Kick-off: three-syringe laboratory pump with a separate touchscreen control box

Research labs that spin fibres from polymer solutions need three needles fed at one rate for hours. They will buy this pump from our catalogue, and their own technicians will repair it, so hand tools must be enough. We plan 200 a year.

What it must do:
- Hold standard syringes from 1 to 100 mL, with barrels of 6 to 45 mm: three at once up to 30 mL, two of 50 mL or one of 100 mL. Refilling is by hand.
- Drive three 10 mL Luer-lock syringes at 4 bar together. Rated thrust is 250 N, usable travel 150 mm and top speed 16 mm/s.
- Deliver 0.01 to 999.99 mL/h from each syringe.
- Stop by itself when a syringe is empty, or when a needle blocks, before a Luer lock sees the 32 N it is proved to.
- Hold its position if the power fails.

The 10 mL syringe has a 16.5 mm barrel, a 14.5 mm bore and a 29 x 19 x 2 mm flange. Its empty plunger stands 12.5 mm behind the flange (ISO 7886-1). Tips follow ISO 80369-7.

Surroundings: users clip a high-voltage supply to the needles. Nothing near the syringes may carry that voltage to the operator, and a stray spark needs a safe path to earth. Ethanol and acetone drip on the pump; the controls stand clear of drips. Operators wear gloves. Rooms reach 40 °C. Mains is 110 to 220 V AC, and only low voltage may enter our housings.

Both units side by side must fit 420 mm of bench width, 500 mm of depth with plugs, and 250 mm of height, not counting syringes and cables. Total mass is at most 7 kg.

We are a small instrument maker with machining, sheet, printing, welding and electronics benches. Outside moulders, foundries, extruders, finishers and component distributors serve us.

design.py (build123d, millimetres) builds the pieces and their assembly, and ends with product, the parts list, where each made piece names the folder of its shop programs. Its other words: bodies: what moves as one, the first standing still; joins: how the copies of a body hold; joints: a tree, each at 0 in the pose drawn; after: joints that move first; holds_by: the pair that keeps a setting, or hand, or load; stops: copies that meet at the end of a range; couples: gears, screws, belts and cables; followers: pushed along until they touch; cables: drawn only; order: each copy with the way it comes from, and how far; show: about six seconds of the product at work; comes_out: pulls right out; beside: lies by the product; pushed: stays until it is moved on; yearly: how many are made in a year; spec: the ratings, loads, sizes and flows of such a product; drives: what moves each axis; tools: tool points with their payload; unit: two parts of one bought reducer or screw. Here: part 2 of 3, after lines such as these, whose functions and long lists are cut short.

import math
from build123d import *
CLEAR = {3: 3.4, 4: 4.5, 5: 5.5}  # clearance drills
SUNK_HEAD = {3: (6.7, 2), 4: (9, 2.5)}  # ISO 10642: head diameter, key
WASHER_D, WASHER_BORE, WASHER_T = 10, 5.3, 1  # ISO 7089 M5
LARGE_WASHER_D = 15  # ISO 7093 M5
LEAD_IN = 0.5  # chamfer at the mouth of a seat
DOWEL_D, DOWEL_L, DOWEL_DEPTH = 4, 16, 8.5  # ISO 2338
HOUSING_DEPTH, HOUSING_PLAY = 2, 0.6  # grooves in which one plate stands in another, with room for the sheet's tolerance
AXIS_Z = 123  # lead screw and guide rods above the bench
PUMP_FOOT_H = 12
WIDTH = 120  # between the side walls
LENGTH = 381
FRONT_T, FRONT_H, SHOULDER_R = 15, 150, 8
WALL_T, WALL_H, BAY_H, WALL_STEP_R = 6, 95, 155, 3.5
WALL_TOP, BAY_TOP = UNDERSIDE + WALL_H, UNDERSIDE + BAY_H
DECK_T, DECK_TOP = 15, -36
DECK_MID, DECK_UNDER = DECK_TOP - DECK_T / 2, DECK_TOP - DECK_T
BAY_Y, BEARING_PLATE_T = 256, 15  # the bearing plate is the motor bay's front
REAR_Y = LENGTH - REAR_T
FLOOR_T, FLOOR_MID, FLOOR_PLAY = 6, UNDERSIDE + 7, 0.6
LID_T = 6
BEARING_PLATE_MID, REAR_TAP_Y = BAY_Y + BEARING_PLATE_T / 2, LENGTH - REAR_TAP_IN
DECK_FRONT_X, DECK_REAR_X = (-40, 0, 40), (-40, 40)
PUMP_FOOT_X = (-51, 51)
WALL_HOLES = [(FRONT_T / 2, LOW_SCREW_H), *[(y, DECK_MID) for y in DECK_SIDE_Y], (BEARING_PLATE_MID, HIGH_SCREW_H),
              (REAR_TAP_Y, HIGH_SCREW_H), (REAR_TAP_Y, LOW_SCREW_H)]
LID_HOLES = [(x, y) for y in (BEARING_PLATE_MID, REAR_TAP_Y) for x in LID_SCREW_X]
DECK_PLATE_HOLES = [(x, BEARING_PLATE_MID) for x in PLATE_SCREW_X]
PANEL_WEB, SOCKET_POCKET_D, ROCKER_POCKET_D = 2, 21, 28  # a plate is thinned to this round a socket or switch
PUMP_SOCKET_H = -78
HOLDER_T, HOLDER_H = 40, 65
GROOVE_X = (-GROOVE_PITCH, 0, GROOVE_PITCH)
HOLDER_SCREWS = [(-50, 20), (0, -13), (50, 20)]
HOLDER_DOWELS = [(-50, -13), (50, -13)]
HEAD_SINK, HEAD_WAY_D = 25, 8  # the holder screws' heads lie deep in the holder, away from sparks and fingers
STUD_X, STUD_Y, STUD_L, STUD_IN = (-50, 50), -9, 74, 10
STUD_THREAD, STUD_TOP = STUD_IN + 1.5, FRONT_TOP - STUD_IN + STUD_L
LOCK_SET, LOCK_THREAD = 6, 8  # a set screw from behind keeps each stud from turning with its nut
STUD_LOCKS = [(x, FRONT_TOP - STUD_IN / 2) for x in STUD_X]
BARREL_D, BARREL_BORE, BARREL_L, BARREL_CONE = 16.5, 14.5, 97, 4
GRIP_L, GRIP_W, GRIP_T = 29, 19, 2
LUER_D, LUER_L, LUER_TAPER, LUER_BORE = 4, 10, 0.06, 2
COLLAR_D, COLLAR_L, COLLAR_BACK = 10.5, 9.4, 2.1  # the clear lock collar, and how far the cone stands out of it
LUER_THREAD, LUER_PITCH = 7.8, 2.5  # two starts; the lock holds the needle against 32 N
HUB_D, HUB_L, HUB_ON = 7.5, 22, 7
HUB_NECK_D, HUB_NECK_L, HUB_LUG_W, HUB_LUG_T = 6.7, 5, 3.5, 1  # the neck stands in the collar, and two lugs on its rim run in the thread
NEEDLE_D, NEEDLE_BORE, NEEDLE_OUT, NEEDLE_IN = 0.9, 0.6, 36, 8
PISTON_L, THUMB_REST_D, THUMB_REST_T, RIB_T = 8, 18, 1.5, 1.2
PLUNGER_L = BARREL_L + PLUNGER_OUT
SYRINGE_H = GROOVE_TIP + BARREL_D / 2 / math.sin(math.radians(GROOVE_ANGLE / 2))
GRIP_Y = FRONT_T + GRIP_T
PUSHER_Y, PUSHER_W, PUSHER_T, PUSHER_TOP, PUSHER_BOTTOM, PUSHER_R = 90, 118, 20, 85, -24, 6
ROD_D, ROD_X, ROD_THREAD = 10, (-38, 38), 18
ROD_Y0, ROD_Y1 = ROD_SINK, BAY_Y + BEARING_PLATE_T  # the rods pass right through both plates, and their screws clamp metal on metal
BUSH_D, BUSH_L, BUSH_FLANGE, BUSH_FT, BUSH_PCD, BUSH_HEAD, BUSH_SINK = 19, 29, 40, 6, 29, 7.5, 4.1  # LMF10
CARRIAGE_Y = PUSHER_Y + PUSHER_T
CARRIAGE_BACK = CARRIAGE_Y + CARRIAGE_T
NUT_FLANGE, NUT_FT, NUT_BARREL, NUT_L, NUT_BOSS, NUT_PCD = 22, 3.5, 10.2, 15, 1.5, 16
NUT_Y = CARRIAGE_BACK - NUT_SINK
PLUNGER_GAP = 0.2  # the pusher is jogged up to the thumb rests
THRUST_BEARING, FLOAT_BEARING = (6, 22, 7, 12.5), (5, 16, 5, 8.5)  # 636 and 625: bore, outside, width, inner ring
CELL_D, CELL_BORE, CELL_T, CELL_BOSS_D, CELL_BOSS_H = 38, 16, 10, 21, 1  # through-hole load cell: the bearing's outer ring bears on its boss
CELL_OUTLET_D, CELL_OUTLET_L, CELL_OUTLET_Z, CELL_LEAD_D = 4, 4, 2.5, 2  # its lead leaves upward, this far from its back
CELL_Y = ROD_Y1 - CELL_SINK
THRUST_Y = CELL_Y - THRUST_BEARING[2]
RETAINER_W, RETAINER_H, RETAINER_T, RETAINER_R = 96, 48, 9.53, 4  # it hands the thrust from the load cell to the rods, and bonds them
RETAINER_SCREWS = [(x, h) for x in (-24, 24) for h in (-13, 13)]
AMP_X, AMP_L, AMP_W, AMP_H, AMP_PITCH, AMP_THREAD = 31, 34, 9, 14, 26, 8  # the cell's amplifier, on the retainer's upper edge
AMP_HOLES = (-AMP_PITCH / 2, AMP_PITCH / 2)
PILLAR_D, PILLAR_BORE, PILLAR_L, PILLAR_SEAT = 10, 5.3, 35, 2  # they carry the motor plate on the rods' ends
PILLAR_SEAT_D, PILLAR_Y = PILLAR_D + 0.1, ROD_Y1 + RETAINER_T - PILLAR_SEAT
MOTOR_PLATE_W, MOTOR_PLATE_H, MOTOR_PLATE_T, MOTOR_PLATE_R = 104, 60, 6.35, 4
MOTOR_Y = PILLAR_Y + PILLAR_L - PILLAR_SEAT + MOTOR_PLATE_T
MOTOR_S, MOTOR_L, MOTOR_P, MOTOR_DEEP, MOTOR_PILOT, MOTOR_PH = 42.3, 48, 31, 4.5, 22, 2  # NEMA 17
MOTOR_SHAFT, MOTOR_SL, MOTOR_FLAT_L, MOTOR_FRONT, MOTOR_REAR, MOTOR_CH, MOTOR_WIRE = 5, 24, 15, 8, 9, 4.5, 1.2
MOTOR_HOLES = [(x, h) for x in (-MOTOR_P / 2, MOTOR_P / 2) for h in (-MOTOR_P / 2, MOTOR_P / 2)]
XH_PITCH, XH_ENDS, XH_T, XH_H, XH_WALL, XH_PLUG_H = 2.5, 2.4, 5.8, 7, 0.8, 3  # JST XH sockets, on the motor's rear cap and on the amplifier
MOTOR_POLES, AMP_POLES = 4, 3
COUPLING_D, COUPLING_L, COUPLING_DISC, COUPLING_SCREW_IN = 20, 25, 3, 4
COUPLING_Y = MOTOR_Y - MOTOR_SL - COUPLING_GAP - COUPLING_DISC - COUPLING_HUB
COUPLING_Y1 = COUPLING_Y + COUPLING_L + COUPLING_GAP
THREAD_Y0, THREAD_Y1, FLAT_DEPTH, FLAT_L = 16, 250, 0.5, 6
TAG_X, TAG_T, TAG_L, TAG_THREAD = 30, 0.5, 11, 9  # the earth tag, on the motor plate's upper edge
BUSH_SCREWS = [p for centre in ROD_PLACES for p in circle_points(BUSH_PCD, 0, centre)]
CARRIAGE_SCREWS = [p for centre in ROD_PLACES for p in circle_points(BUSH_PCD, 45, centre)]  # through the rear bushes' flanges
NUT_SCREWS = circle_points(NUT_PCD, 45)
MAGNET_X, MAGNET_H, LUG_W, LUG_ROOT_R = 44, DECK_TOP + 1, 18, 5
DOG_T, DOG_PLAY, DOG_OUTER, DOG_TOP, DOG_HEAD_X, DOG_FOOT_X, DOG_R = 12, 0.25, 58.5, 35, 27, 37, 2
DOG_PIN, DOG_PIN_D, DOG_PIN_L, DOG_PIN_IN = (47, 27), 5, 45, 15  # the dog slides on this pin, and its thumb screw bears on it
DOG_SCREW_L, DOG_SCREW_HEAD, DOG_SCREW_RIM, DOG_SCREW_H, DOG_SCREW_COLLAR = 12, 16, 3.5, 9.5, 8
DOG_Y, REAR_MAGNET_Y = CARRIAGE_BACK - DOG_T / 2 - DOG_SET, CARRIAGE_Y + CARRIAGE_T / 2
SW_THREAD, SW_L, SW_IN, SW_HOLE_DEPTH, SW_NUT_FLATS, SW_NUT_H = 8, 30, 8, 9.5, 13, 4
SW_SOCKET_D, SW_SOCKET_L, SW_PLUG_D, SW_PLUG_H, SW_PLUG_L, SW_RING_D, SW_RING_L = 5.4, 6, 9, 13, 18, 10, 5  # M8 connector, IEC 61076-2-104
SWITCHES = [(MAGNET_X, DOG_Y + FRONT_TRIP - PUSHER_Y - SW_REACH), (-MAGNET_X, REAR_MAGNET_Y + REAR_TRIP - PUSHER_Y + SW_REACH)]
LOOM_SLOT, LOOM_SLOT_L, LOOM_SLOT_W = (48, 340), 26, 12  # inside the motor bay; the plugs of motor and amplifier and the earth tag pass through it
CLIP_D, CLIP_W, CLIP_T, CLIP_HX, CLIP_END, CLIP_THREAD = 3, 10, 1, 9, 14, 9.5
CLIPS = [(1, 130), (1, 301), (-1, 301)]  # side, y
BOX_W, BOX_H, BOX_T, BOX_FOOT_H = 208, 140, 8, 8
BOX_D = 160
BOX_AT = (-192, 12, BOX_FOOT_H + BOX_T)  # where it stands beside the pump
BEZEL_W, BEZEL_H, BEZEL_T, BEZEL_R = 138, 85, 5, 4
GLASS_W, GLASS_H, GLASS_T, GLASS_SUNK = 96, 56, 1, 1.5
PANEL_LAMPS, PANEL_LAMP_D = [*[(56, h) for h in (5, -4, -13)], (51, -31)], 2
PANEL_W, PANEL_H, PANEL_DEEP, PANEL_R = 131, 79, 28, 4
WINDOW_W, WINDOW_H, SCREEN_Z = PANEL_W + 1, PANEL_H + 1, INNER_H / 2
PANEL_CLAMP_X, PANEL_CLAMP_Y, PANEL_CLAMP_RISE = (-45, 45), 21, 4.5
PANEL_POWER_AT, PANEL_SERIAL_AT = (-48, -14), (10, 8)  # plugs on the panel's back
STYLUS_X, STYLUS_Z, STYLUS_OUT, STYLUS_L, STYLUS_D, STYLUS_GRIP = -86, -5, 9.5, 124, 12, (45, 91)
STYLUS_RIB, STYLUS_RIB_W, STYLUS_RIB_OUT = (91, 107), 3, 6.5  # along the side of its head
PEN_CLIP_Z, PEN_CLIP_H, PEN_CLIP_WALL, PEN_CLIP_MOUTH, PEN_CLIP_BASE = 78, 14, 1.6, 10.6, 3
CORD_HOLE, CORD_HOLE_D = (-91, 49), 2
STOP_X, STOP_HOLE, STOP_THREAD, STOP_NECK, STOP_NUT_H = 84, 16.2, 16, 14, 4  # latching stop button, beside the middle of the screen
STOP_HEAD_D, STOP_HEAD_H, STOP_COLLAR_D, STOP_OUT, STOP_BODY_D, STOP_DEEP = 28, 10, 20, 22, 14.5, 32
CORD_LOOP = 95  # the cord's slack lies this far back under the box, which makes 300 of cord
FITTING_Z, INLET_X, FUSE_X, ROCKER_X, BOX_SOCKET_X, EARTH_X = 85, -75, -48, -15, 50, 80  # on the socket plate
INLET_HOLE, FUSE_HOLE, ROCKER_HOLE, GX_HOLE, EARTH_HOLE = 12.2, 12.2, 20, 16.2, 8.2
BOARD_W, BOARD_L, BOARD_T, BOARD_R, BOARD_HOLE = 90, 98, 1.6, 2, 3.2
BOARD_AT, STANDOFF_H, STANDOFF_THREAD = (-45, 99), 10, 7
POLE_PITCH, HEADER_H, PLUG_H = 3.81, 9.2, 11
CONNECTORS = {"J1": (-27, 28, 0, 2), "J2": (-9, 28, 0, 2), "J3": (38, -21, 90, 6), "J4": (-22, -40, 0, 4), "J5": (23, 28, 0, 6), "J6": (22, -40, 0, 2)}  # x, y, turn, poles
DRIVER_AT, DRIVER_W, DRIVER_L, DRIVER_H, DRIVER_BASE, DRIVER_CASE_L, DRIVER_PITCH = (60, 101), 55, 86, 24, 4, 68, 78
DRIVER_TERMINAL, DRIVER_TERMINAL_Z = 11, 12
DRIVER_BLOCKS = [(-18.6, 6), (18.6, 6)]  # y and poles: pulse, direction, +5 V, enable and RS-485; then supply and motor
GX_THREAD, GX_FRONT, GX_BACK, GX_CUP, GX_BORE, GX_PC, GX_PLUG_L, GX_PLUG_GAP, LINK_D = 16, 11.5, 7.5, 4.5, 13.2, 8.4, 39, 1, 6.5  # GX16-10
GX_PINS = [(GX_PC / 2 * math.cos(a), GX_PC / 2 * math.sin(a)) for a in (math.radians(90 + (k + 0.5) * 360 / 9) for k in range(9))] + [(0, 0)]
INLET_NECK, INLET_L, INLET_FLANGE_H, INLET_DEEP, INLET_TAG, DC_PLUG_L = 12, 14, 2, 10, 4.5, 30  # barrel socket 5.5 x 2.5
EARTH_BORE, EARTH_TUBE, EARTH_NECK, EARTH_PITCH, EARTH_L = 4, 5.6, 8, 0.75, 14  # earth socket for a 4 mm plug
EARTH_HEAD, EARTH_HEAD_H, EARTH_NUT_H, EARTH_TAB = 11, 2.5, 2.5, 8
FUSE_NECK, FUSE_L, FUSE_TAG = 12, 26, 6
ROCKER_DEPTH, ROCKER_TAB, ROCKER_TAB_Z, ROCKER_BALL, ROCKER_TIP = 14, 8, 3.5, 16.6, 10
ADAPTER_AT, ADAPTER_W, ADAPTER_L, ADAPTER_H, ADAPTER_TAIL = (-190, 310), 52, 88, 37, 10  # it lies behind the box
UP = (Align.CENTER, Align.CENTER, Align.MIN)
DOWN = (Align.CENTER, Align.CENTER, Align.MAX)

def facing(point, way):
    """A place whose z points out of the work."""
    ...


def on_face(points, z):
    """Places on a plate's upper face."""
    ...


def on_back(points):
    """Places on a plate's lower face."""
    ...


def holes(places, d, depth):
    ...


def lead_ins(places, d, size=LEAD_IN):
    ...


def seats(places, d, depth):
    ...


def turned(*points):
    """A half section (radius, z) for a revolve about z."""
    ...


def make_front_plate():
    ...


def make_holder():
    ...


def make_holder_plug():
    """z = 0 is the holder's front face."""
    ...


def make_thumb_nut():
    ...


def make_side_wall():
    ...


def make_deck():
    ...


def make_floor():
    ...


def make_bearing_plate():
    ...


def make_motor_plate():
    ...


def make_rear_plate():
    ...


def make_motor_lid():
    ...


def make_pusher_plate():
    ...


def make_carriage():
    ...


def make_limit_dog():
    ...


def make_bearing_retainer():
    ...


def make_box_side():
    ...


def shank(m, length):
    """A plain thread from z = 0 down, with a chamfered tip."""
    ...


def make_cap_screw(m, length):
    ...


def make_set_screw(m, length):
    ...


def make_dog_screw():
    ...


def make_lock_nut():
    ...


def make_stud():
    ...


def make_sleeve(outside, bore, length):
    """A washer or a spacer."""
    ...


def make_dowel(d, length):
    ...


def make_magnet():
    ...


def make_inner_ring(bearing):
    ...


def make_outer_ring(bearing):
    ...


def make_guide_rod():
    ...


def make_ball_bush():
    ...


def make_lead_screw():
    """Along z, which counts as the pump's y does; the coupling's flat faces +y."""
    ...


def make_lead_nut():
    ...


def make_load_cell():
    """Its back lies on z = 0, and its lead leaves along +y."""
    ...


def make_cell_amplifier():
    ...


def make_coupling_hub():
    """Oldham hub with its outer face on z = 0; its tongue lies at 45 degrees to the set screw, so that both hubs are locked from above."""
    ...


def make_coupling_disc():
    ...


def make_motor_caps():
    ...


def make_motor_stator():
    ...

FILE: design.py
def make_motor_shaft():
    with BuildPart() as shaft:
        with Locations((0, 0, MOTOR_SL)):
            Cylinder(MOTOR_SHAFT / 2, MOTOR_SL + MOTOR_FRONT - 1.2, align=DOWN)
        chamfer(shaft.edges().group_by(Axis.Z)[-1], 0.3)
        with Locations((0, MOTOR_SHAFT / 2 - FLAT_DEPTH, MOTOR_SL)):
            Box(MOTOR_SHAFT, FLAT_DEPTH, MOTOR_FLAT_L, align=(Align.CENTER, Align.MIN, Align.MAX), mode=Mode.SUBTRACT)
    return shaft.part


def make_xh_socket(poles):
    width, places = poles * XH_PITCH + XH_ENDS, pole_places(poles, XH_PITCH)
    with BuildPart() as socket:
        Box(width, XH_T, XH_H, align=UP)
        with Locations((0, 0, XH_H)):
            Box(width - 2 * XH_WALL, XH_T - 2 * XH_WALL, XH_H - 2, align=DOWN, mode=Mode.SUBTRACT)
        with Locations(*[(x, XH_T / 2, XH_H) for x in (places[0], places[-1])]):
            Box(1.2, 2 * XH_WALL, XH_H - 3, align=DOWN, mode=Mode.SUBTRACT)  # keyways
    return socket.part


def make_xh_plug(poles):
    """It seats on z = 0, and its wires leave along +z."""
    width, places = poles * XH_PITCH + XH_ENDS, pole_places(poles, XH_PITCH)
    with BuildPart() as plug:
        Box(width, XH_T - XH_WALL, XH_PLUG_H, align=UP)
        Box(width - 2 * XH_WALL - 0.1, XH_T - 2 * XH_WALL - 0.1, XH_H - 2.2, align=DOWN)
        with Locations(*[(x, XH_T / 2 - XH_WALL, 0) for x in (places[0], places[-1])]):
            Box(1, 2 * XH_WALL, XH_H - 3.2, align=DOWN)  # keys
        holes([Pos(x, 0, XH_PLUG_H) for x in places], 1.6, XH_PLUG_H)
    return plug.part


def make_earth_tag():
    with BuildPart() as tag:
        with BuildSketch():
            Circle(3.2)
            Rectangle(TAG_L, 3.2, align=(Align.MIN, Align.CENTER))
            Circle(1.6, mode=Mode.SUBTRACT)
        extrude(amount=TAG_T)
        with Locations((TAG_L, 0, 0)):
            Box(TAG_T, 3.2, 5, align=(Align.MAX, Align.CENTER, Align.MIN))  # solder end, bent up
    return tag.part


def make_limit_switch():
    """z = 0 is the deck's underside."""
    with BuildPart() as switch:
        with Locations((0, 0, SW_IN)):
            Cylinder(SW_THREAD / 2, SW_L, align=DOWN)
        chamfer(switch.edges().group_by(Axis.Z)[-1], LEAD_IN)
        seats([facing((0, 0, SW_IN - SW_L), (0, 0, -1))], SW_SOCKET_D, SW_SOCKET_L)
        with Locations((0, SW_SOCKET_D / 2, SW_IN - SW_L)):
            Box(1.2, 1, SW_SOCKET_L, align=UP, mode=Mode.SUBTRACT)  # keyway
    return switch.part


def make_switch_plug():
    """It seats on z = 0 from below, and its wires leave along +y."""
    with BuildPart() as plug:
        Cylinder(SW_RING_D / 2, SW_RING_L, align=UP)
        holes([Pos(0, 0, SW_RING_L)], SW_THREAD, SW_RING_L)
        Cylinder(SW_PLUG_D / 2, SW_PLUG_H, align=DOWN)
        Cylinder(SW_SOCKET_D / 2 - 0.05, SW_SOCKET_L - 0.5, align=UP)
        with Locations((0, SW_SOCKET_D / 2, 0)):
            Box(1, 0.8, SW_SOCKET_L - 0.5, align=UP)  # key
        with Locations(facing((0, 0, SW_PLUG_D / 2 - SW_PLUG_H), (0, 1, 0))):
            Cylinder(SW_PLUG_D / 2 - 1, SW_PLUG_L, align=UP)
    return plug.part


def make_wire_clip():
    with BuildPart() as clip:
        with BuildSketch(Plane.XZ):
            Rectangle(CLIP_END, 2 * CLIP_T, align=(Align.MIN, Align.MIN))
            with Locations((0, CLIP_D / 2 + CLIP_T)):
                Circle(CLIP_D / 2 + CLIP_T)
                Circle(CLIP_D / 2, mode=Mode.SUBTRACT)
        extrude(amount=CLIP_W / 2, both=True)
        holes([Pos(CLIP_HX, 0, 2 * CLIP_T)], 4.4, 2 * CLIP_T)
    return clip.part


def make_pump_foot():
    """Levelling screw; z = 0 is the bench."""
    with BuildPart() as foot:
        top = PUMP_FOOT_H + 12
        revolve(turned((0, 1.5), (4, 1.5), (4, 5), (2, 7), (2, top - LEAD_IN), (2 - LEAD_IN, top), (0, top)), Axis.Z)
    return foot.part


def make_pump_foot_pad():
    with BuildPart() as pad:
        Cone(3.3, 4, 1.5, align=UP)
    return pad.part


def make_box_foot_stud():
    with BuildPart() as stud:
        shank(4, BOX_T)
        Cylinder(4, 1.5, align=UP)
    return stud.part


def make_box_foot():
    with BuildPart() as foot:
        Cone(5, 4.2, BOX_FOOT_H, align=UP)
        fillet(foot.edges().group_by(Axis.Z)[-1], 0.6)
        Cylinder(4, 1.5, align=UP, mode=Mode.SUBTRACT)
    return foot.part


# ---------------------------------------------------------------- syringe; z points to the needle
LUER_TIP = BARREL_L + BARREL_CONE + LUER_L
HUB_Z, COLLAR_Z = LUER_TIP - HUB_ON, LUER_TIP - COLLAR_BACK


def make_syringe_barrel():
    neck = LUER_TIP - LUER_L
    with BuildPart() as barrel:
        revolve(turned((BARREL_BORE / 2, 0), (BARREL_D / 2, 0), (BARREL_D / 2, BARREL_L + 1), ((LUER_D + LUER_TAPER * LUER_L) / 2, neck), (LUER_D / 2, LUER_TIP),
                       (LUER_BORE / 2, LUER_TIP), (LUER_BORE / 2, neck - 1), (BARREL_BORE / 2 - 1, BARREL_L), (BARREL_BORE / 2, BARREL_L)), Axis.Z)
        with BuildSketch():
            SlotOverall(GRIP_L, GRIP_W)
            Circle(BARREL_BORE / 2, mode=Mode.SUBTRACT)
        extrude(amount=GRIP_T)
        with BuildSketch(Plane.XY.offset(COLLAR_Z)):  # lock collar
            Circle(COLLAR_D / 2)
            Circle(LUER_THREAD / 2, mode=Mode.SUBTRACT)
        extrude(amount=-COLLAR_L)
    return barrel.part


def make_syringe_plunger():
    with BuildPart() as plunger:
        Cylinder(THUMB_REST_D / 2, THUMB_REST_T, align=UP)
        with BuildSketch():
            Rectangle(BARREL_BORE - 0.5, RIB_T)
            Rectangle(RIB_T, BARREL_BORE - 0.5)
        extrude(amount=PLUNGER_L - PISTON_L)
        with Locations((0, 0, PLUNGER_L - PISTON_L)):
            Cylinder(BARREL_BORE / 2 - 0.2, THUMB_REST_T, align=DOWN)
    return plunger.part


def make_syringe_piston():
    with BuildPart() as piston:
        lip = BARREL_BORE / 2
        revolve(turned((0, 0), (lip, 0), (lip, 2), (lip - 0.6, 3), (lip - 0.6, PISTON_L - 3), (lip, PISTON_L - 2), (lip, PISTON_L), (0, PISTON_L)), Axis.Z)
    return piston.part


def make_needle_hub():
    with BuildPart() as hub:
        r, neck, mouth = HUB_D / 2, HUB_NECK_D / 2, (LUER_D + LUER_TAPER * HUB_ON) / 2
        revolve(turned((mouth, 0), (neck, 0), (neck, HUB_NECK_L), (r, HUB_NECK_L), (r - 0.4, 12), (2.1, 14), (1.5, HUB_L),
                       (NEEDLE_D / 2, HUB_L), (NEEDLE_D / 2, HUB_L - NEEDLE_IN - 1), (LUER_D / 2, HUB_ON + 2), (LUER_D / 2, HUB_ON)), Axis.Z)
        with BuildSketch():  # lugs
            Circle(LUER_THREAD / 2)
            Rectangle(LUER_THREAD, HUB_LUG_W, mode=Mode.INTERSECT)
            Circle(mouth, mode=Mode.SUBTRACT)
        extrude(amount=HUB_LUG_T)
    return hub.part


def make_needle():
    with BuildPart() as needle:  # blunt, for spinning
        with BuildSketch():
            Circle(NEEDLE_D / 2)
            Circle(NEEDLE_BORE / 2, mode=Mode.SUBTRACT)
        extrude(amount=NEEDLE_IN + NEEDLE_OUT)
    return needle.part


# ---------------------------------------------------------------- touch panel; z = 0 is the back of the bezel
def make_touch_panel():
    with BuildPart() as panel:
        with BuildSketch():
            RectangleRounded(BEZEL_W, BEZEL_H, BEZEL_R)
        extrude(amount=BEZEL_T)
        fillet(panel.edges().group_by(Axis.Z)[-1], 1.5)
        with BuildSketch(Plane.XY.offset(BEZEL_T)):
            Rectangle(GLASS_W + 2 * GLASS_SUNK, GLASS_H + 2 * GLASS_SUNK)
        extrude(amount=-GLASS_SUNK, taper=45, mode=Mode.SUBTRACT)  # bevel round the glass
        with Locations((0, 0, BEZEL_T)):
            Box(GLASS_W, GLASS_H, GLASS_SUNK + GLASS_T, align=DOWN, mode=Mode.SUBTRACT)
        holes(on_face(PANEL_LAMPS, BEZEL_T), PANEL_LAMP_D, 2)
        with BuildSketch():
            RectangleRounded(PANEL_W, PANEL_H, PANEL_R)
        extrude(amount=-PANEL_DEEP)
        with Locations(*[(x, s * PANEL_H / 2, -PANEL_CLAMP_Y) for x in PANEL_CLAMP_X for s in (-1, 1)]):
            Box(6.2, 6, 5, mode=Mode.SUBTRACT)  # slots for the clamps' hooks
    return panel.part


def make_panel_glass():
    with BuildPart() as glass:
        Box(GLASS_W, GLASS_H, GLASS_T, align=DOWN)
    return glass.part


def make_panel_lamp():
    with BuildPart() as lamp:
        Cylinder(PANEL_LAMP_D / 2, 2, align=DOWN)
    return lamp.part


def make_panel_clamp():
    """Its screw runs along z; the hook points to -y."""
    with BuildPart() as clamp:
        with Locations((0, -PANEL_CLAMP_RISE, 0)):
            Box(10, PANEL_CLAMP_RISE + 4, 8, align=(Align.CENTER, Align.MIN, Align.CENTER))
            Box(6, 2.8, 5, align=(Align.CENTER, Align.MAX, Align.CENTER))
        Cylinder(2, 8, mode=Mode.SUBTRACT)
    return clamp.part


def make_serial_plug():
    """D-sub 9 with a hood whose cable leaves along +x."""
    with BuildPart() as plug:
        Box(31, 13, 4, align=UP)
        with BuildSketch(Plane.XY.offset(4)):
            RectangleRounded(32, 15, 3)
        extrude(amount=20)
        with Locations(facing((16, 0, 17), (1, 0, 0))):
            Cylinder(3.5, 4, align=UP)
    return plug.part


def make_stop_button():
    """z = 0 is the face of the screen plate."""
    with BuildPart() as button:
        Cylinder(STOP_COLLAR_D / 2, STOP_OUT, align=UP)
        with Locations((0, 0, STOP_OUT)):
            Cylinder(STOP_HEAD_D / 2, STOP_HEAD_H, align=DOWN)
        fillet(button.edges().group_by(Axis.Z)[-1], 2)
        Cylinder(STOP_THREAD / 2, STOP_NECK, align=DOWN)
        Cylinder(STOP_BODY_D / 2, STOP_DEEP, align=DOWN)
        with Locations(*[(0, s * ROCKER_TAB_Z, -STOP_DEEP) for s in (-1, 1)]):
            Box(4.8, 0.8, ROCKER_TAB, align=DOWN)
    return button.part


def make_stylus():
    r, (low, high) = STYLUS_D / 2, STYLUS_GRIP
    with BuildPart() as stylus:
        with BuildSketch(Plane.XZ):
            with BuildLine():
                Line((r, low), (r, high))
                TangentArc((r, high), (1.8, STYLUS_L - 1.5), tangent=(0, 1))
                TangentArc((r, low), (2.6, 2), tangent=(0, -1))
                TangentArc((0, STYLUS_L), (1.8, STYLUS_L - 1.5), tangent=(1, 0))
                TangentArc((0, 0), (2.6, 2), tangent=(1, 0))
                Line((0, 0), (0, STYLUS_L))
            make_face()
        revolve(axis=Axis.Z)
        with Locations((0, 0, STYLUS_RIB[0])):
            Box(STYLUS_RIB_OUT, STYLUS_RIB_W, STYLUS_RIB[1] - STYLUS_RIB[0], align=(Align.MIN, Align.CENTER, Align.MIN))
        with Locations(facing((0, 0, 4), (1, 0, 0))):
            Cylinder(0.8, STYLUS_D, mode=Mode.SUBTRACT)  # eye for the cord
    return stylus.part


def make_stylus_clip():
    """Its base lies on z = 0, and the stylus along y."""
    bore = STYLUS_D / 2 - 0.02
    with BuildPart() as clip:
        with BuildSketch(Plane.XZ):
            Rectangle(STYLUS_D, PEN_CLIP_BASE + 1, align=(Align.CENTER, Align.MIN))
            with Locations((0, STYLUS_OUT)):
                Circle(bore + PEN_CLIP_WALL)
                Circle(bore, mode=Mode.SUBTRACT)
                Polygon((0, 0), (PEN_CLIP_MOUTH, math.sqrt(4 * bore**2 - PEN_CLIP_MOUTH**2)), (0, STYLUS_D),
                        (-PEN_CLIP_MOUTH, math.sqrt(4 * bore**2 - PEN_CLIP_MOUTH**2)), align=None, mode=Mode.SUBTRACT)  # mouth with lead-in
        extrude(amount=PEN_CLIP_H / 2, both=True)
        holes([Pos(0, 0, STYLUS_OUT)], SUNK_HEAD[3][0] + 0.2, STYLUS_OUT - PEN_CLIP_BASE)
        holes([Pos(0, 0, PEN_CLIP_BASE)], CLEAR[3], PEN_CLIP_BASE)
        lead_ins([Pos(0, 0, PEN_CLIP_BASE)], CLEAR[3], (SUNK_HEAD[3][0] - CLEAR[3]) / 2)
    return clip.part


# ---------------------------------------------------------------- electrics in the box
def pole_places(poles, pitch=POLE_PITCH):
    return [(k - (poles - 1) / 2) * pitch for k in range(poles)]


def make_header(poles):
    with BuildPart() as header:
        Box(poles * POLE_PITCH + 1.4, 7.2, HEADER_H, align=UP)
        with Locations((0, 0, HEADER_H)):
            Box(poles * POLE_PITCH, 5.4, 7, align=DOWN, mode=Mode.SUBTRACT)
            with Locations((0, 2.7, 0)):
                Box(1.6, 1, 7, align=DOWN, mode=Mode.SUBTRACT)  # keyway
    return header.part


def make_terminal_plug(poles):
    """It seats on z = 0, and its wires leave along +z."""
    with BuildPart() as plug:
        Box(poles * POLE_PITCH + 0.8, 9, PLUG_H, align=UP)
        Box(poles * POLE_PITCH - 0.1, 5.3, 6.5, align=DOWN)
        with Locations((0, 2.65, 0)):
            Box(1.4, 0.9, 6.5, align=DOWN)  # key
        holes([Pos(x, 0, PLUG_H) for x in pole_places(poles)], 2.4, 5)
        holes([facing((x, -4.5, PLUG_H - 4), (0, -1, 0)) for x in pole_places(poles)], 2.8, 1.5)  # clamping screws
    return plug.part


def make_panel_power_plug():
    with BuildPart() as plug:
        Box(2 * POLE_PITCH + 0.8, 9, PLUG_H, align=UP)
        holes([Pos(x, 0, PLUG_H) for x in pole_places(2)], 2.4, 5)
    return plug.part


def make_standoff():
    with BuildPart() as standoff:
        with BuildSketch():
            RegularPolygon(2.75, 6, major_radius=False)
        extrude(amount=STANDOFF_H)
        shank(3, 6)
        holes([Pos(0, 0, STANDOFF_H)], 3, STANDOFF_THREAD)
    return standoff.part


def make_driver_base():
    with BuildPart() as base:
        Box(DRIVER_W, DRIVER_L, DRIVER_BASE, align=UP)
        holes(on_face([(0, s * DRIVER_PITCH / 2) for s in (-1, 1)], DRIVER_BASE), CLEAR[4], DRIVER_BASE)
        with Locations(*[(DRIVER_W / 2 - 1 - 4 * k, 0, DRIVER_BASE) for k in range(4)]):
            Box(1.5, DRIVER_CASE_L, DRIVER_H - DRIVER_BASE, align=UP)  # cooling fins
    return base.part


def make_driver_case():
    with BuildPart() as case:
        with Locations((-DRIVER_W / 2, 0, DRIVER_BASE)):
            Box(DRIVER_W - 16, DRIVER_CASE_L, DRIVER_H - DRIVER_BASE, align=(Align.MIN, Align.CENTER, Align.MIN))
        chamfer(case.edges().group_by(Axis.Z)[-1], 1)
        with Locations((-DRIVER_W / 2 + 8, 0, DRIVER_H)):
            Box(6, 16, 2, align=DOWN, mode=Mode.SUBTRACT)  # switches for microsteps and bus address
    return case.part


def make_driver_terminals():
    face = -DRIVER_W / 2 - DRIVER_TERMINAL
    with BuildPart() as blocks:
        for y, poles in DRIVER_BLOCKS:
            with Locations((face, y, DRIVER_TERMINAL_Z + 1)):
                Box(DRIVER_TERMINAL, poles * POLE_PITCH + 0.8, 11, align=(Align.MIN, Align.CENTER, Align.CENTER))
            holes([facing((face, y + k, DRIVER_TERMINAL_Z), (-1, 0, 0)) for k in pole_places(poles)], 2.4, 5)
            holes([Pos(face + 4, y + k, DRIVER_TERMINAL_Z + 6.5) for k in pole_places(poles)], 2.8, 1.5)
    return blocks.part


def make_link_socket():
    """z = 0 is the back of the panel."""
    with BuildPart() as shell:
        with Locations((0, 0, GX_FRONT)):
            Cylinder(GX_THREAD / 2, GX_FRONT + GX_BACK, align=DOWN)
        chamfer(shell.edges().group_by(Axis.Z)[-1], 0.4)
        Cylinder(9.5, 2.5, align=DOWN)
        holes([Pos(0, 0, GX_FRONT)], GX_BORE, GX_FRONT - GX_PLUG_GAP)
        with Locations((0, GX_BORE / 2, GX_FRONT)):
            Box(2.2, 1.2, GX_FRONT - GX_PLUG_GAP, align=DOWN, mode=Mode.SUBTRACT)  # keyway
        holes(on_face(GX_PINS, GX_PLUG_GAP), 1, GX_PLUG_GAP + GX_BACK)
    return shell.part


def make_link_pins():
    with BuildPart() as pins:  # from the solder cups into the plug
        with Locations(*on_face(GX_PINS, -GX_BACK - GX_CUP)):
            Cylinder(0.5, GX_CUP + GX_BACK + GX_FRONT - 2, align=UP)
    return pins.part


def make_panel_nut(thread, flats, height):
    with BuildPart() as nut:
        with BuildSketch():
            RegularPolygon(flats / 2, 6, major_radius=False)
            Circle(thread / 2, mode=Mode.SUBTRACT)
        extrude(amount=height)
    return nut.part


def make_link_plug():
    with BuildPart() as plug:
        revolve(turned((0, 0), (6.45, 0), (6.45, 10.7), (7.15, 10.7), (7.15, 12), (6.45, 12), (6.45, 14.2), (8.5, 14.2), (8.5, GX_PLUG_L - 11), (5.5, GX_PLUG_L - 8),
                       (5.5, GX_PLUG_L), (3.5, GX_PLUG_L), (3.5, 14.2), (0, 14.2)), Axis.Z)
        with Locations((0, 6.25, 0)):
            Box(1.8, 0.9, 10.5, align=UP)  # key
        with Locations(*[(s * 6.5, 0, GX_PLUG_L - 3.5) for s in (-1, 1)]):
            Box(4, 5, 5)  # ears of the cable clamp
        holes(on_back(GX_PINS), 1, GX_FRONT - 1)
    return plug.part


def make_link_ring():
    with BuildPart() as ring:
        with BuildSketch(Plane.XY.offset(3.5)):
            Circle(9.5)
            with PolarLocations(9.5, 24):
                Rectangle(0.7, 0.8, mode=Mode.SUBTRACT)
        extrude(amount=10.6)
        Cylinder(GX_THREAD / 2, 12, align=UP, mode=Mode.SUBTRACT)
        Cylinder(6.55, GX_PLUG_L, mode=Mode.SUBTRACT)
    return ring.part


def make_inlet():
    with BuildPart() as inlet:
        Cylinder(6.9, INLET_FLANGE_H, align=UP)
        chamfer(inlet.edges().group_by(Axis.Z)[-1], LEAD_IN)
        Cylinder(INLET_NECK / 2, INLET_L, align=DOWN)
        holes([Pos(0, 0, INLET_FLANGE_H)], 6.3, INLET_DEEP)
    return inlet.part


def make_inlet_contacts():
    with BuildPart() as contacts:
        with Locations((0, 0, INLET_FLANGE_H - INLET_DEEP)):
            Cylinder(1.25, INLET_DEEP - 1, align=UP)
        with Locations(*[(0, y, -INLET_L) for y in (-4, 0, 4)]):
            Box(2.2, 0.4, INLET_TAG, align=DOWN)  # sleeve, pin, switch
    return contacts.part


def make_dc_plug():
    with BuildPart() as plug:
        revolve(turned((1.25, 0), (1.25, -9.5), (2.75, -9.5), (2.75, 0), (5, 0), (5, 20), (3, DC_PLUG_L), (0, DC_PLUG_L), (0, 0)), Axis.Z)
    return plug.part


def make_earth_socket():
    with BuildPart() as body:
        Cylinder(EARTH_HEAD / 2, EARTH_HEAD_H, align=UP)
        chamfer(body.edges().group_by(Axis.Z)[-1], LEAD_IN)
        Cylinder(EARTH_NECK / 2, EARTH_L, align=DOWN)
        holes([Pos(0, 0, EARTH_HEAD_H)], EARTH_TUBE, EARTH_HEAD_H + EARTH_L)
        holes([Pos(0, 0, EARTH_HEAD_H)], EARTH_TUBE + 0.8, 0.5)
    return body.part


def make_earth_contact():
    with BuildPart() as contact:
        with Locations((0, 0, -EARTH_L)):
            Cylinder(EARTH_TUBE / 2, EARTH_L + EARTH_HEAD_H, align=UP)
            Box(4.8, 0.8, EARTH_TAB, align=DOWN)
        holes([Pos(0, 0, EARTH_HEAD_H)], EARTH_BORE + 0.06, EARTH_L + EARTH_HEAD_H - 2)
        holes([facing((0, 1, -EARTH_L - 0.6 * EARTH_TAB), (0, 1, 0))], 1.6, 2)  # wire eye
    return contact.part


def make_earth_nut():
    with BuildPart() as nut:
        with BuildSketch(Plane.XY.offset(-PANEL_WEB)):
            RegularPolygon(5, 6, major_radius=False, rotation=30)
            Circle(EARTH_NECK / 2 + 0.02, mode=Mode.SUBTRACT)
        extrude(amount=-EARTH_NUT_H)
    return nut.part


def make_fuse_holder():
    with BuildPart() as holder:
        Cylinder(7.5, 2.5, align=UP)
        Cylinder(FUSE_NECK / 2, 14, align=DOWN)
        Cylinder(5.2, FUSE_L, align=DOWN)
        holes([Pos(0, 0, 2.5)], 8, FUSE_L)
        with Locations(*[(x, 0, -FUSE_L) for x in (0, 4)]):
            Box(0.5, 2.8, FUSE_TAG, align=DOWN)
    return holder.part


def make_fuse_cap():
    with BuildPart() as cap:  # it carries the 5 x 20 fuse
        Cylinder(6.5, 8, align=UP)
        chamfer(cap.edges().group_by(Axis.Z)[-1], 1)
        Cylinder(4, 8, align=DOWN)
        Cylinder(2.6, FUSE_L - 1, align=DOWN)
        with Locations((0, 0, 8)):
            Box(9, 1.2, 1.5, align=DOWN, mode=Mode.SUBTRACT)
    return cap.part


def make_rocker_body():
    r = ROCKER_HOLE / 2 - 0.1
    with BuildPart() as body:
        Cylinder(11.5, 2, align=UP)
        fillet(body.edges().group_by(Axis.Z)[-1], 1)
        Cylinder(r, ROCKER_DEPTH, align=DOWN)
        with BuildSketch(Plane.XZ):  # sprung wings that snap behind the web
            Polygon((r - 1, -PANEL_WEB), (r - 1, 1 - ROCKER_DEPTH), (r - 0.4, 1 - ROCKER_DEPTH), (r + 0.5, -PANEL_WEB), align=None)
            mirror(about=Plane.YZ)
        extrude(amount=2, both=True)
        Sphere(ROCKER_BALL / 2 + 0.2, mode=Mode.SUBTRACT)
        with Locations(*[(0, s * ROCKER_TAB_Z, -ROCKER_DEPTH) for s in (-1, 1)]):
            Box(4.8, 0.8, ROCKER_TAB, align=DOWN)
    return body.part


def make_rocker():
    r = ROCKER_BALL / 2
    with BuildPart() as rocker:
        with Locations(Rot(ROCKER_TIP, 0, 0)):
            Sphere(r)
            with Locations((0, 0, -r / 2)):
                Box(2 * r, 2 * r, r, align=DOWN, mode=Mode.SUBTRACT)
            for side, align in ((1, Align.MIN), (-1, Align.MAX)):
                with Locations(Pos(0, 0, 1.8) * Rot(side * ROCKER_TIP, 0, 0)):
                    Box(3 * r, 3 * r, 2 * r, align=(Align.CENTER, align, Align.MIN), mode=Mode.SUBTRACT)
    return rocker.part


def make_adapter():
    """It lies on its back; the lead leaves along -x."""
    with BuildPart() as adapter:
        Box(ADAPTER_L, ADAPTER_W, ADAPTER_H, align=UP)
        fillet(adapter.edges().filter_by(Axis.Z), 6)
        fillet(adapter.edges().group_by(Axis.Z)[0], 3)
        with BuildSketch(Plane.XY.offset(ADAPTER_H)) as nose:  # EN 50075 plug
            Polygon((0, 17.6), (-6.8, 12.6), (-6.8, -12.6), (0, -17.6), (6.8, -12.6), (6.8, 12.6), align=None)
            fillet(nose.vertices(), 2)
        extrude(amount=17)
        with Locations(facing((-ADAPTER_L / 2, 0, ADAPTER_H / 2), (-1, 0, 0))):
            Cone(3.8, 2.8, ADAPTER_TAIL, align=UP)
    return adapter.part


def make_adapter_pins():
    with BuildPart() as pins:
        with Locations(*[(0, s * 9.3, ADAPTER_H + 17) for s in (-1, 1)]):
            Cylinder(2, 19, align=UP)
        fillet(pins.edges().filter_by(GeomType.CIRCLE).group_by(Axis.Z)[-1], 1.4)
    return pins.part


# ================================================================ places
FORE, AFT, UPRIGHT, HANGING = Rot(90, 0, 0), Rot(0, 0, 180) * Rot(90, 0, 0), Rot(0, 0, 0), Rot(180, 0, 0)  # where a piece's z points
SIDEWAYS = {1: Plane.YZ.location, -1: Rot(0, 0, 180) * Plane.YZ.location}


def in_pump(x, y, h):
    return (x, y, AXIS_Z + h)


def in_box(x, y, z):
    return (BOX_AT[0] + x, BOX_AT[1] + y, BOX_AT[2] + z)


def pump(x, y, h, way=UPRIGHT):
    return Pos(*in_pump(x, y, h)) * way


def box(x, y, z, way=UPRIGHT):
    return Pos(*in_box(x, y, z)) * way


BOARD_TOP = STANDOFF_H + BOARD_T
SWITCH_PLACES = [pump(x, y, DECK_UNDER) for x, y in SWITCHES]
MOTOR_SOCKET_PLACE = pump(MOTOR_S / 2, MOTOR_Y + MOTOR_L - MOTOR_REAR / 2, 0, SIDEWAYS[1] * Rot(0, 0, 90))
CELL_PLACE, AMP_PLACE = pump(0, CELL_Y + CELL_T, 0, FORE), pump(AMP_X, ROD_Y1 + RETAINER_T / 2, RETAINER_H / 2)
AMP_SOCKET_PLACE = AMP_PLACE * Pos(0, AMP_W / 2, AMP_H - XH_T / 2) * AFT
TAG_PLACE = pump(TAG_X, MOTOR_Y - MOTOR_PLATE_T / 2, MOTOR_PLATE_H / 2, Rot(0, 0, 90))
SOCKET_PLACES = [pump(0, LENGTH - PANEL_WEB, PUMP_SOCKET_H, AFT), box(BOX_SOCKET_X, BOX_D - PANEL_WEB, FITTING_Z, AFT)]
HEADER_PLACES = {name: box(BOARD_AT[0] + x, BOARD_AT[1] + y, BOARD_TOP, Rot(0, 0, turn)) for name, (x, y, turn, _) in CONNECTORS.items()}
PANEL_CLAMPS = [(x, SCREEN_Z + s * (PANEL_H / 2 + PANEL_CLAMP_RISE), s) for s in (1, -1) for x in PANEL_CLAMP_X]
COUPLING_SET = 6  # length of the coupling's set screws


# ================================================================ wiring
def cable(d, finish, *corners):
    """A lead along straight runs between the corners, each bent to a radius of 3.3 diameters."""
    points = [Vector(*c) for c in corners]
    ways = [(b - a).normalized() for a, b in zip(points, points[1:])]
    stations = [(points[0], ways[0])]
    for corner, before, after in zip(points[1:], ways, ways[1:]):
        back = 3.3 * d * math.tan(math.radians(before.get_angle(after)) / 2)
        stations += [(corner - before * back, before), (corner + after * back, after)]
    stations.append((points[-1], ways[-1]))
    return {"d": d, "finish": finish, "through": [["frame", [round(v, 2) for v in at], [round(v, 3) for v in way]] for at, way in stations]}


def cup(socket, pin):
    """The end of a solder cup of a link socket."""
    return tuple((SOCKET_PLACES[socket] * Pos(*GX_PINS[pin], -GX_BACK - GX_CUP)).position)


def pole(name, k):
    """The mouth of a pole of a plug on the board."""
    return tuple((HEADER_PLACES[name] * Pos(pole_places(CONNECTORS[name][3])[k], 0, HEADER_H + PLUG_H)).position)


def driver_pole(block, k):
    y, poles = DRIVER_BLOCKS[block]
    return in_box(DRIVER_AT[0] - DRIVER_W / 2 - DRIVER_TERMINAL, DRIVER_AT[1] + y + pole_places(poles)[k], DRIVER_TERMINAL_Z)


def moved(point, x=None, y=None, z=None):
    """The point with some of its coordinates replaced."""
    return tuple(old if new is None else new for old, new in zip(point, (x, y, z)))


MOTOR_PINS, PHASE_COLOURS = (7, 8, 0, 1), ("black", "green", "red", "blue")
FRONT_PIN, COMMON_PIN, REAR_PIN, FORCE_PIN, RETURN_PIN, EARTH_PIN = 6, 5, 4, 3, 2, 9
SIGNAL_D, POWER_D = 1.3, 1.8  # 0.25 and 0.75 mm2

def pump_wires():
    """One loom, soldered to the link socket and tested on the bench: it ends in the plugs of motor, switches and amplifier, and in the earth tag."""
    wires, slot, above, below = [], in_pump(*LOOM_SLOT, 0), AXIS_Z + DECK_TOP + 8, AXIS_Z + DECK_UNDER - 10
    for across, pin, colour in zip(pole_places(MOTOR_POLES, XH_PITCH), MOTOR_PINS, PHASE_COLOURS):
        start, end = tuple((MOTOR_SOCKET_PLACE * Pos(across, 0, XH_H + XH_PLUG_H)).position), cup(0, pin)
        drop = moved(slot, x=slot[0] + 0.6 * across, y=slot[1] + 4, z=above)
        wires.append(cable(MOTOR_WIRE, f"{colour} plastic", start, moved(start, x=drop[0]), drop, moved(drop, z=below), moved(end, y=REAR_Y - 20), end))
    for place, own in zip(SWITCH_PLACES, (FRONT_PIN, REAR_PIN)):
        for lane, pin, colour in ((0.7, own, "yellow"), (-0.7, COMMON_PIN, "brown")):
            start, end = tuple((place * Pos(lane, SW_PLUG_L, SW_IN - SW_L - SW_PLUG_H + SW_PLUG_D / 2)).position), cup(0, pin)
            run = moved(start, y=start[1] + 28, z=AXIS_Z + DECK_UNDER - CLIP_T - CLIP_D / 2)
            wires.append(cable(SIGNAL_D, f"{colour} plastic", start, moved(start, y=start[1] + 8), run, moved(run, y=CLIPS[-1][1] + 10), moved(end, y=REAR_Y - 24), end))
    for across, pin, colour in zip(pole_places(AMP_POLES, XH_PITCH), (COMMON_PIN, FORCE_PIN, RETURN_PIN), ("brown", "white", "grey")):
        start, end = tuple((AMP_SOCKET_PLACE * Pos(across, 0, XH_H + XH_PLUG_H)).position), cup(0, pin)
        drop = moved(start, x=slot[0] - across, y=slot[1] - 8)
        wires.append(cable(SIGNAL_D, f"{colour} plastic", start, moved(start, y=start[1] + 6), moved(drop, y=MOTOR_Y - 8), drop, moved(drop, z=below),
                           moved(end, y=REAR_Y - 32), end))
    start, end = tuple((TAG_PLACE * Pos(TAG_L, 0, 4)).position), cup(0, EARTH_PIN)
    drop = moved(start, x=slot[0], y=slot[1] - 4)
    wires.append(cable(SIGNAL_D, "green plastic", start, drop, moved(drop, z=below), moved(end, y=REAR_Y - 28), end))
    return wires


def cell_lead():
    """Four cores and a screen: the load cell comes wired to its amplifier, and calibrated with it."""
    start = tuple((CELL_PLACE * Pos(0, CELL_D / 2 + CELL_OUTLET_L, CELL_OUTLET_Z)).position)
    end = moved(tuple((AMP_PLACE * Pos(-AMP_L / 2, 0, AMP_H - 4)).position), y=start[1])
    return [cable(CELL_LEAD_D, "black rubber", start, moved(start, z=end[2]), end)]


def box_wires():
    """The socket plate is wired on the bench; its leads end in the plugs of the board and the driver."""
    bx, by, bz = BOX_AT
    plus, minus = (in_box(INLET_X, BOX_D - INLET_L - INLET_TAG, FITTING_Z + dz) for dz in (0, -4))
    fuse_in, fuse_out = (in_box(FUSE_X + dx, BOX_D - FUSE_L - FUSE_TAG, FITTING_Z) for dx in (-4, 0))
    rocker_in, rocker_out = (in_box(ROCKER_X, BOX_D - ROCKER_DEPTH - ROCKER_TAB, FITTING_Z + s * ROCKER_TAB_Z) for s in (1, -1))
    feed, back = pole("J1", 1), pole("J1", 0)
    wires = [cable(POWER_D, "red plastic", a, moved(a, y=by + 115), moved(b, y=by + 115), b) for a, b in ((plus, fuse_in), (fuse_out, rocker_in))]
    wires.append(cable(POWER_D, "red plastic", rocker_out, moved(rocker_out, y=feed[1]), moved(rocker_out, y=feed[1], z=bz + 67), moved(feed, z=bz + 67), feed))
    wires.append(cable(POWER_D, "black plastic", minus, moved(minus, y=back[1]), moved(back, z=bz + 50), back))
    to_driver = [("J3", 0, k, SIGNAL_D, colour) for k, colour in enumerate(("white", "yellow", "orange", "grey", "blue", "green"))]
    to_driver += [("J2", 1, k, POWER_D, colour) for k, colour in enumerate(("black", "red"))]
    for name, block, k, d, colour in to_driver:
        start, end = pole(name, k), driver_pole(block, k)
        wires.append(cable(d, f"{colour} plastic", start, moved(start, z=bz + 44), moved(end, x=bx + 9, z=bz + 44), moved(end, x=bx + 9), end))
    for k, pin, colour in zip((5, 4, 3, 2), MOTOR_PINS, PHASE_COLOURS):
        start, end = driver_pole(1, k), cup(1, pin)
        wires.append(cable(1.5, f"{colour} plastic", start, moved(start, x=bx + 12), moved(start, x=bx + 12, z=end[2]), moved(end, y=start[1]), end))
    to_pump = ((FRONT_PIN, "yellow"), (COMMON_PIN, "brown"), (REAR_PIN, "yellow"), (FORCE_PIN, "white"), (RETURN_PIN, "grey"), (EARTH_PIN, "green"))
    for k, (pin, colour) in enumerate(to_pump):
        start, end, level, y = pole("J5", k), cup(1, pin), bz + 62 - 3 * k, 137 if pin == EARTH_PIN else 140
        wires.append(cable(SIGNAL_D, f"{colour} plastic", start, moved(start, z=level), moved(start, y=by + y, z=level), moved(end, y=by + y, z=level), moved(end, y=by + y), end))
    start, end = in_box(EARTH_X, BOX_D - EARTH_L - EARTH_TAB, FITTING_Z), cup(1, EARTH_PIN)
    wires.append(cable(SIGNAL_D, "green plastic", start, moved(start, y=by + 131), moved(end, y=by + 131), end))
    for k, colour in enumerate(("black", "red")):
        start, end = in_box(PANEL_POWER_AT[0] + pole_places(2)[k], PANEL_DEEP + PLUG_H, SCREEN_Z + PANEL_POWER_AT[1]), pole("J4", k)
        wires.append(cable(SIGNAL_D, f"{colour} plastic", start, moved(start, y=by + 47 + 6 * k), moved(end, z=start[2]), end))
    start = in_box(PANEL_SERIAL_AT[0] - 20, PANEL_DEEP + 17, SCREEN_Z + PANEL_SERIAL_AT[1])
    end = moved(pole("J4", 2), x=pole("J4", 2)[0] + POLE_PITCH / 2)
    wires.append(cable(3.5, "grey plastic", start, moved(start, x=start[0] - 12), moved(end, z=start[2]), end))
    for k, side in enumerate((1, -1)):  # the stop button's contact
        start, end = pole("J6", k), in_box(STOP_X, STOP_DEEP + ROCKER_TAB, SCREEN_Z + side * ROCKER_TAB_Z)
        wires.append(cable(POWER_D, "red plastic", start, moved(start, z=end[2]), moved(end, y=start[1]), end))
    return wires


def outside_cables():
    start, end = (tuple((place * Pos(0, 0, GX_PLUG_GAP + GX_PLUG_L)).position) for place in reversed(SOCKET_PLACES))
    bench = LINK_D / 2 + 0.2
    link = cable(LINK_D, "black rubber", start, moved(start, y=245), moved(start, y=300, z=bench), moved(start, y=LENGTH + 120, z=bench),
                 moved(end, y=LENGTH + 120, z=bench), moved(end, y=LENGTH + 60), end)
    start, end = (ADAPTER_AT[0] - ADAPTER_L / 2 - ADAPTER_TAIL, ADAPTER_AT[1], ADAPTER_H / 2), in_box(INLET_X, BOX_D + INLET_FLANGE_H + DC_PLUG_L, FITTING_Z)
    supply = cable(3.5, "black rubber", start, moved(start, x=end[0]), moved(end, y=255, z=start[2]), moved(end, y=225), end)
    knot, eye = in_box(CORD_HOLE[0], BOX_T, CORD_HOLE[1]), in_box(STYLUS_X - 2, -STYLUS_OUT, STYLUS_Z + 4)
    out, back, floor = -BOX_W / 2, CORD_HOLE[0] - 5, 0.5 - BOX_AT[2]
    cord = cable(0.9, "#40382c plastic", knot, in_box(CORD_HOLE[0], -3.5, CORD_HOLE[1]), in_box(out, -3.5, 41), in_box(out, -3.5, floor), in_box(out, CORD_LOOP, floor),
                 in_box(back, CORD_LOOP, floor), in_box(back, -STYLUS_OUT, floor), moved(eye, x=BOX_AT[0] + back), eye)
    return [link, supply, cord]


if __name__ == "__main__":
    m3 = {length: make_cap_screw(3, length) for length in (8, 10, 12, 20)}
    m4 = {length: make_cap_screw(4, length) for length in (10, 12, 16, 20, 25, 45)}
    m5 = {length: make_cap_screw(5, length) for length in (16, 25, 60)}
    washer, large_washer = (make_sleeve(d, WASHER_BORE, WASHER_T) for d in (WASHER_D, LARGE_WASHER_D))
    dowel, pillar, magnet = make_dowel(DOWEL_D, DOWEL_L), make_sleeve(PILLAR_D, PILLAR_BORE, PILLAR_L), make_magnet()
    wall, rod, bush, coupling_hub = make_side_wall(), make_guide_rod(), make_ball_bush(), make_coupling_hub()
    coupling_screw, lock_screw, wire_clip = make_set_screw(4, COUPLING_SET), make_set_screw(3, LOCK_SET), make_wire_clip()
    switch, switch_nut, switch_plug = make_limit_switch(), make_panel_nut(SW_THREAD, SW_NUT_FLATS, SW_NUT_H), make_switch_plug()
    stud, thumb_nut, foot, pad = make_stud(), make_thumb_nut(), make_pump_foot(), make_pump_foot_pad()
    barrel, plunger, piston, hub, needle = make_syringe_barrel(), make_syringe_plunger(), make_syringe_piston(), make_needle_hub(), make_needle()
    box_side, box_foot, box_foot_stud, standoff = make_box_side(), make_box_foot(), make_box_foot_stud(), make_standoff()
    lamp, panel_clamp, holder_plug = make_panel_lamp(), make_panel_clamp(), make_holder_plug()
    headers, plugs = {n: make_header(n) for n in (2, 4, 6)}, {n: make_terminal_plug(n) for n in (2, 4, 6)}
    socket, socket_pins, socket_nut = make_link_socket(), make_link_pins(), make_panel_nut(GX_THREAD, 18, 2)
    link_plug, link_ring, m12_nut = make_link_plug(), make_link_ring(), make_panel_nut(12, 14, 4.3)
    motor_place, motor_face = pump(0, MOTOR_Y, 0, FORE), MOTOR_Y - MOTOR_PLATE_T
    pump_feet = [Pos(x, y, 0) for y in (FRONT_T / 2, REAR_TAP_Y) for x in PUMP_FOOT_X]
    rod_washers = [pump(x, ROD_Y0, 0, FORE) for x in ROD_X]
    deck_washers = [pump(x, 0, DECK_MID, FORE) for x in DECK_FRONT_X]
    clip_places = [pump(side * MAGNET_X, y, DECK_UNDER, Rot(0, 0, 90 + 90 * side) * HANGING) for side, y in CLIPS]
    barrels = [pump(x, GRIP_Y, SYRINGE_H, FORE) for x in GROOVE_X]
    plungers = [pump(x, PUSHER_Y - PLUNGER_GAP, SYRINGE_H, FORE) for x in GROOVE_X]
    screen = box(0, 0, SCREEN_Z, FORE)
    inlet, fuse, rocker, earth = (box(x, BOX_D, FITTING_Z, AFT) for x in (INLET_X, FUSE_X, ROCKER_X, EARTH_X))
    power_places = [HEADER_PLACES[name] for name in ("J1", "J2", "J6")]

    assembly = Compound(children=[
        pump(0, 0, DECK_UNDER) * make_deck(),  # Deck-1
        pump(0, FRONT_T, 0, FORE) * make_front_plate(),  # Front plate-1
        pump(0, 0, 0, FORE) * make_holder(),  # Holder-1
        *[pump(x, 0, 0, SIDEWAYS[1]) * wall for x in (-WIDTH / 2 - WALL_T, WIDTH / 2)],  # Side wall
        pump(0, 0, FLOOR_MID - (FLOOR_T + HOUSING_PLAY) / 2) * make_floor(),  # Floor-1
        pump(0, BAY_Y + BEARING_PLATE_T, 0, FORE) * make_bearing_plate(),  # Bearing plate-1
        motor_place * make_motor_plate(),  # Motor plate-1
        pump(0, LENGTH, 0, FORE) * make_rear_plate(),  # Rear plate-1
        pump(0, 0, BAY_TOP) * make_motor_lid(),  # Motor lid-1
        *[pump(s * (WIDTH / 2 + WALL_T), y, h, SIDEWAYS[s]) * m4[16] for s in (-1, 1) for y, h in WALL_HOLES],  # Wall screw
        *[pump(x, y, BAY_TOP + LID_T) * m4[16] for x, y in LID_HOLES],  # Lid screw
        *[pump(x, y, DECK_UNDER, HANGING) * m4[25] for x, y in DECK_PLATE_HOLES],  # Plate screw
        *[place * washer for place in deck_washers],  # Deck washer
        *[place * Pos(0, 0, WASHER_T) * m5[25] for place in deck_washers],  # Deck screw
        *[pump(x, LENGTH, DECK_MID, AFT) * m4[20] for x in DECK_REAR_X],  # Rear screw
        *[pump(x, HEAD_SINK - HOLDER_T, h, FORE) * m4[25] for x, h in HOLDER_SCREWS],  # Holder screw
        *[pump(x, -HOLDER_T, h, FORE) * holder_plug for x, h in HOLDER_SCREWS],  # Holder plug
        *[pump(x, DOWEL_DEPTH, h, FORE) * dowel for x, h in HOLDER_DOWELS],  # Dowel
        *[place * foot for place in pump_feet],  # Levelling foot
        *[place * pad for place in pump_feet],  # Foot pad

        *[pump(x, ROD_Y0, 0, AFT) * rod for x in ROD_X],  # Guide rod
        *[place * large_washer for place in rod_washers],  # Rod washer
        *[place * Pos(0, 0, WASHER_T) * m5[16] for place in rod_washers],  # Rod screw
        pump(0, CARRIAGE_Y, 0, FORE) * make_pusher_plate(),  # Pusher plate-1
        pump(0, CARRIAGE_BACK, 0, FORE) * make_carriage(),  # Carriage-1
        *[pump(x, y, 0, way) * bush for y, way in ((PUSHER_Y, FORE), (CARRIAGE_BACK, AFT * Rot(0, 0, 45))) for x in ROD_X],  # Ball bush
        *[pump(x, PUSHER_Y - BUSH_FT + BUSH_SINK, h, FORE) * m4[12] for x, h in BUSH_SCREWS],  # Bush screw
        *[pump(x, CARRIAGE_BACK + BUSH_FT - BUSH_SINK, h, AFT) * m4[45] for x, h in CARRIAGE_SCREWS],  # Carriage screw
        pump(0, NUT_Y, 0, AFT) * make_lead_nut(),  # Lead nut-1
        *[pump(x, NUT_Y + NUT_FT, h, AFT) * m3[12] for x, h in NUT_SCREWS],  # Nut screw
        pump(DOG_PIN[0], CARRIAGE_Y - DOG_PIN_IN, DOG_PIN[1], AFT) * make_dowel(DOG_PIN_D, DOG_PIN_L),  # Dog pin-1
        pump(0, DOG_Y + DOG_T / 2, 0, FORE) * make_limit_dog(),  # Limit dog-1
        pump(DOG_PIN[0] + DOG_PIN_D / 2 + DOG_SCREW_L, DOG_Y, DOG_PIN[1], SIDEWAYS[1]) * make_dog_screw(),  # Dog screw-1
        *[pump(x, y, MAGNET_H) * magnet for x, y in ((MAGNET_X, DOG_Y), (-MAGNET_X, REAR_MAGNET_Y))],  # Magnet

        pump(0, 0, 0, AFT) * make_lead_screw(),  # Lead screw-1
        pump(0, THRUST_Y, 0, AFT) * make_outer_ring(THRUST_BEARING),  # Thrust bearing outer ring-1
        pump(0, THRUST_Y, 0, AFT) * make_inner_ring(THRUST_BEARING),  # Thrust bearing inner ring-1
        pump(0, CELL_Y, 0, AFT) * make_lock_nut(),  # Lock nut-1
        CELL_PLACE * make_load_cell(),  # Load cell-1
        AMP_PLACE * make_cell_amplifier(),  # Cell amplifier-1
        AMP_SOCKET_PLACE * make_xh_socket(AMP_POLES),  # Amplifier socket-1
        AMP_SOCKET_PLACE * Pos(0, 0, XH_H) * make_xh_plug(AMP_POLES),  # Amplifier plug-1
        *[AMP_PLACE * Pos(x, 0, AMP_H) * m3[20] for x in AMP_HOLES],  # Amplifier screw
        pump(0, FRONT_T, 0, FORE) * make_outer_ring(FLOAT_BEARING),  # Front bearing outer ring-1
        pump(0, FRONT_T, 0, FORE) * make_inner_ring(FLOAT_BEARING),  # Front bearing inner ring-1
        pump(0, ROD_Y1 + RETAINER_T, 0, FORE) * make_bearing_retainer(),  # Bearing retainer-1
        *[pump(x, ROD_Y1 + RETAINER_T, h, AFT) * m3[20] for x, h in RETAINER_SCREWS],  # Retainer screw
        *[pump(x, PILLAR_Y, 0, AFT) * pillar for x in ROD_X],  # Motor pillar
        *[pump(x, MOTOR_Y, 0, AFT) * m5[60] for x in ROD_X],  # Pillar screw
        pump(0, COUPLING_Y, 0, AFT) * coupling_hub,  # Screw hub-1
        pump(0, COUPLING_Y + COUPLING_L / 2, 0, AFT * Rot(0, 0, 45)) * make_coupling_disc(),  # Coupling disc-1
        pump(0, COUPLING_Y1, 0, FORE) * coupling_hub,  # Motor hub-1
        *[pump(0, y, MOTOR_SHAFT / 2 - FLAT_DEPTH + COUPLING_SET) * coupling_screw for y in (COUPLING_Y + COUPLING_SCREW_IN, COUPLING_Y1 - COUPLING_SCREW_IN)],  # Coupling screw
        motor_place * make_motor_caps(),  # Motor caps-1
        motor_place * make_motor_stator(),  # Motor stator-1
        motor_place * make_motor_shaft(),  # Motor shaft-1
        MOTOR_SOCKET_PLACE * make_xh_socket(MOTOR_POLES),  # Motor socket-1
        MOTOR_SOCKET_PLACE * Pos(0, 0, XH_H) * make_xh_plug(MOTOR_POLES),  # Motor plug-1
        *[pump(x, motor_face, h, FORE) * m3[10] for x, h in MOTOR_HOLES],  # Motor screw
        TAG_PLACE * make_earth_tag(),  # Earth tag-1
        TAG_PLACE * Pos(0, 0, TAG_T) * m3[8],  # Earth screw-1
        *[place * switch for place in SWITCH_PLACES],  # Limit switch
        *[place * HANGING * switch_nut for place in SWITCH_PLACES],  # Limit switch nut
        *[place * Pos(0, 0, SW_IN - SW_L) * switch_plug for place in SWITCH_PLACES],  # Limit switch plug
        *[place * wire_clip for place in clip_places],  # Wire clip
        *[place * Pos(CLIP_HX, 0, 2 * CLIP_T) * m4[10] for place in clip_places],  # Wire clip screw

        *[pump(x, STUD_Y, STUD_TOP) * stud for x in STUD_X],  # Stud
        *[pump(x, STUD_Y + 2 + LOCK_SET, h, AFT) * lock_screw for x, h in STUD_LOCKS],  # Stud lock screw
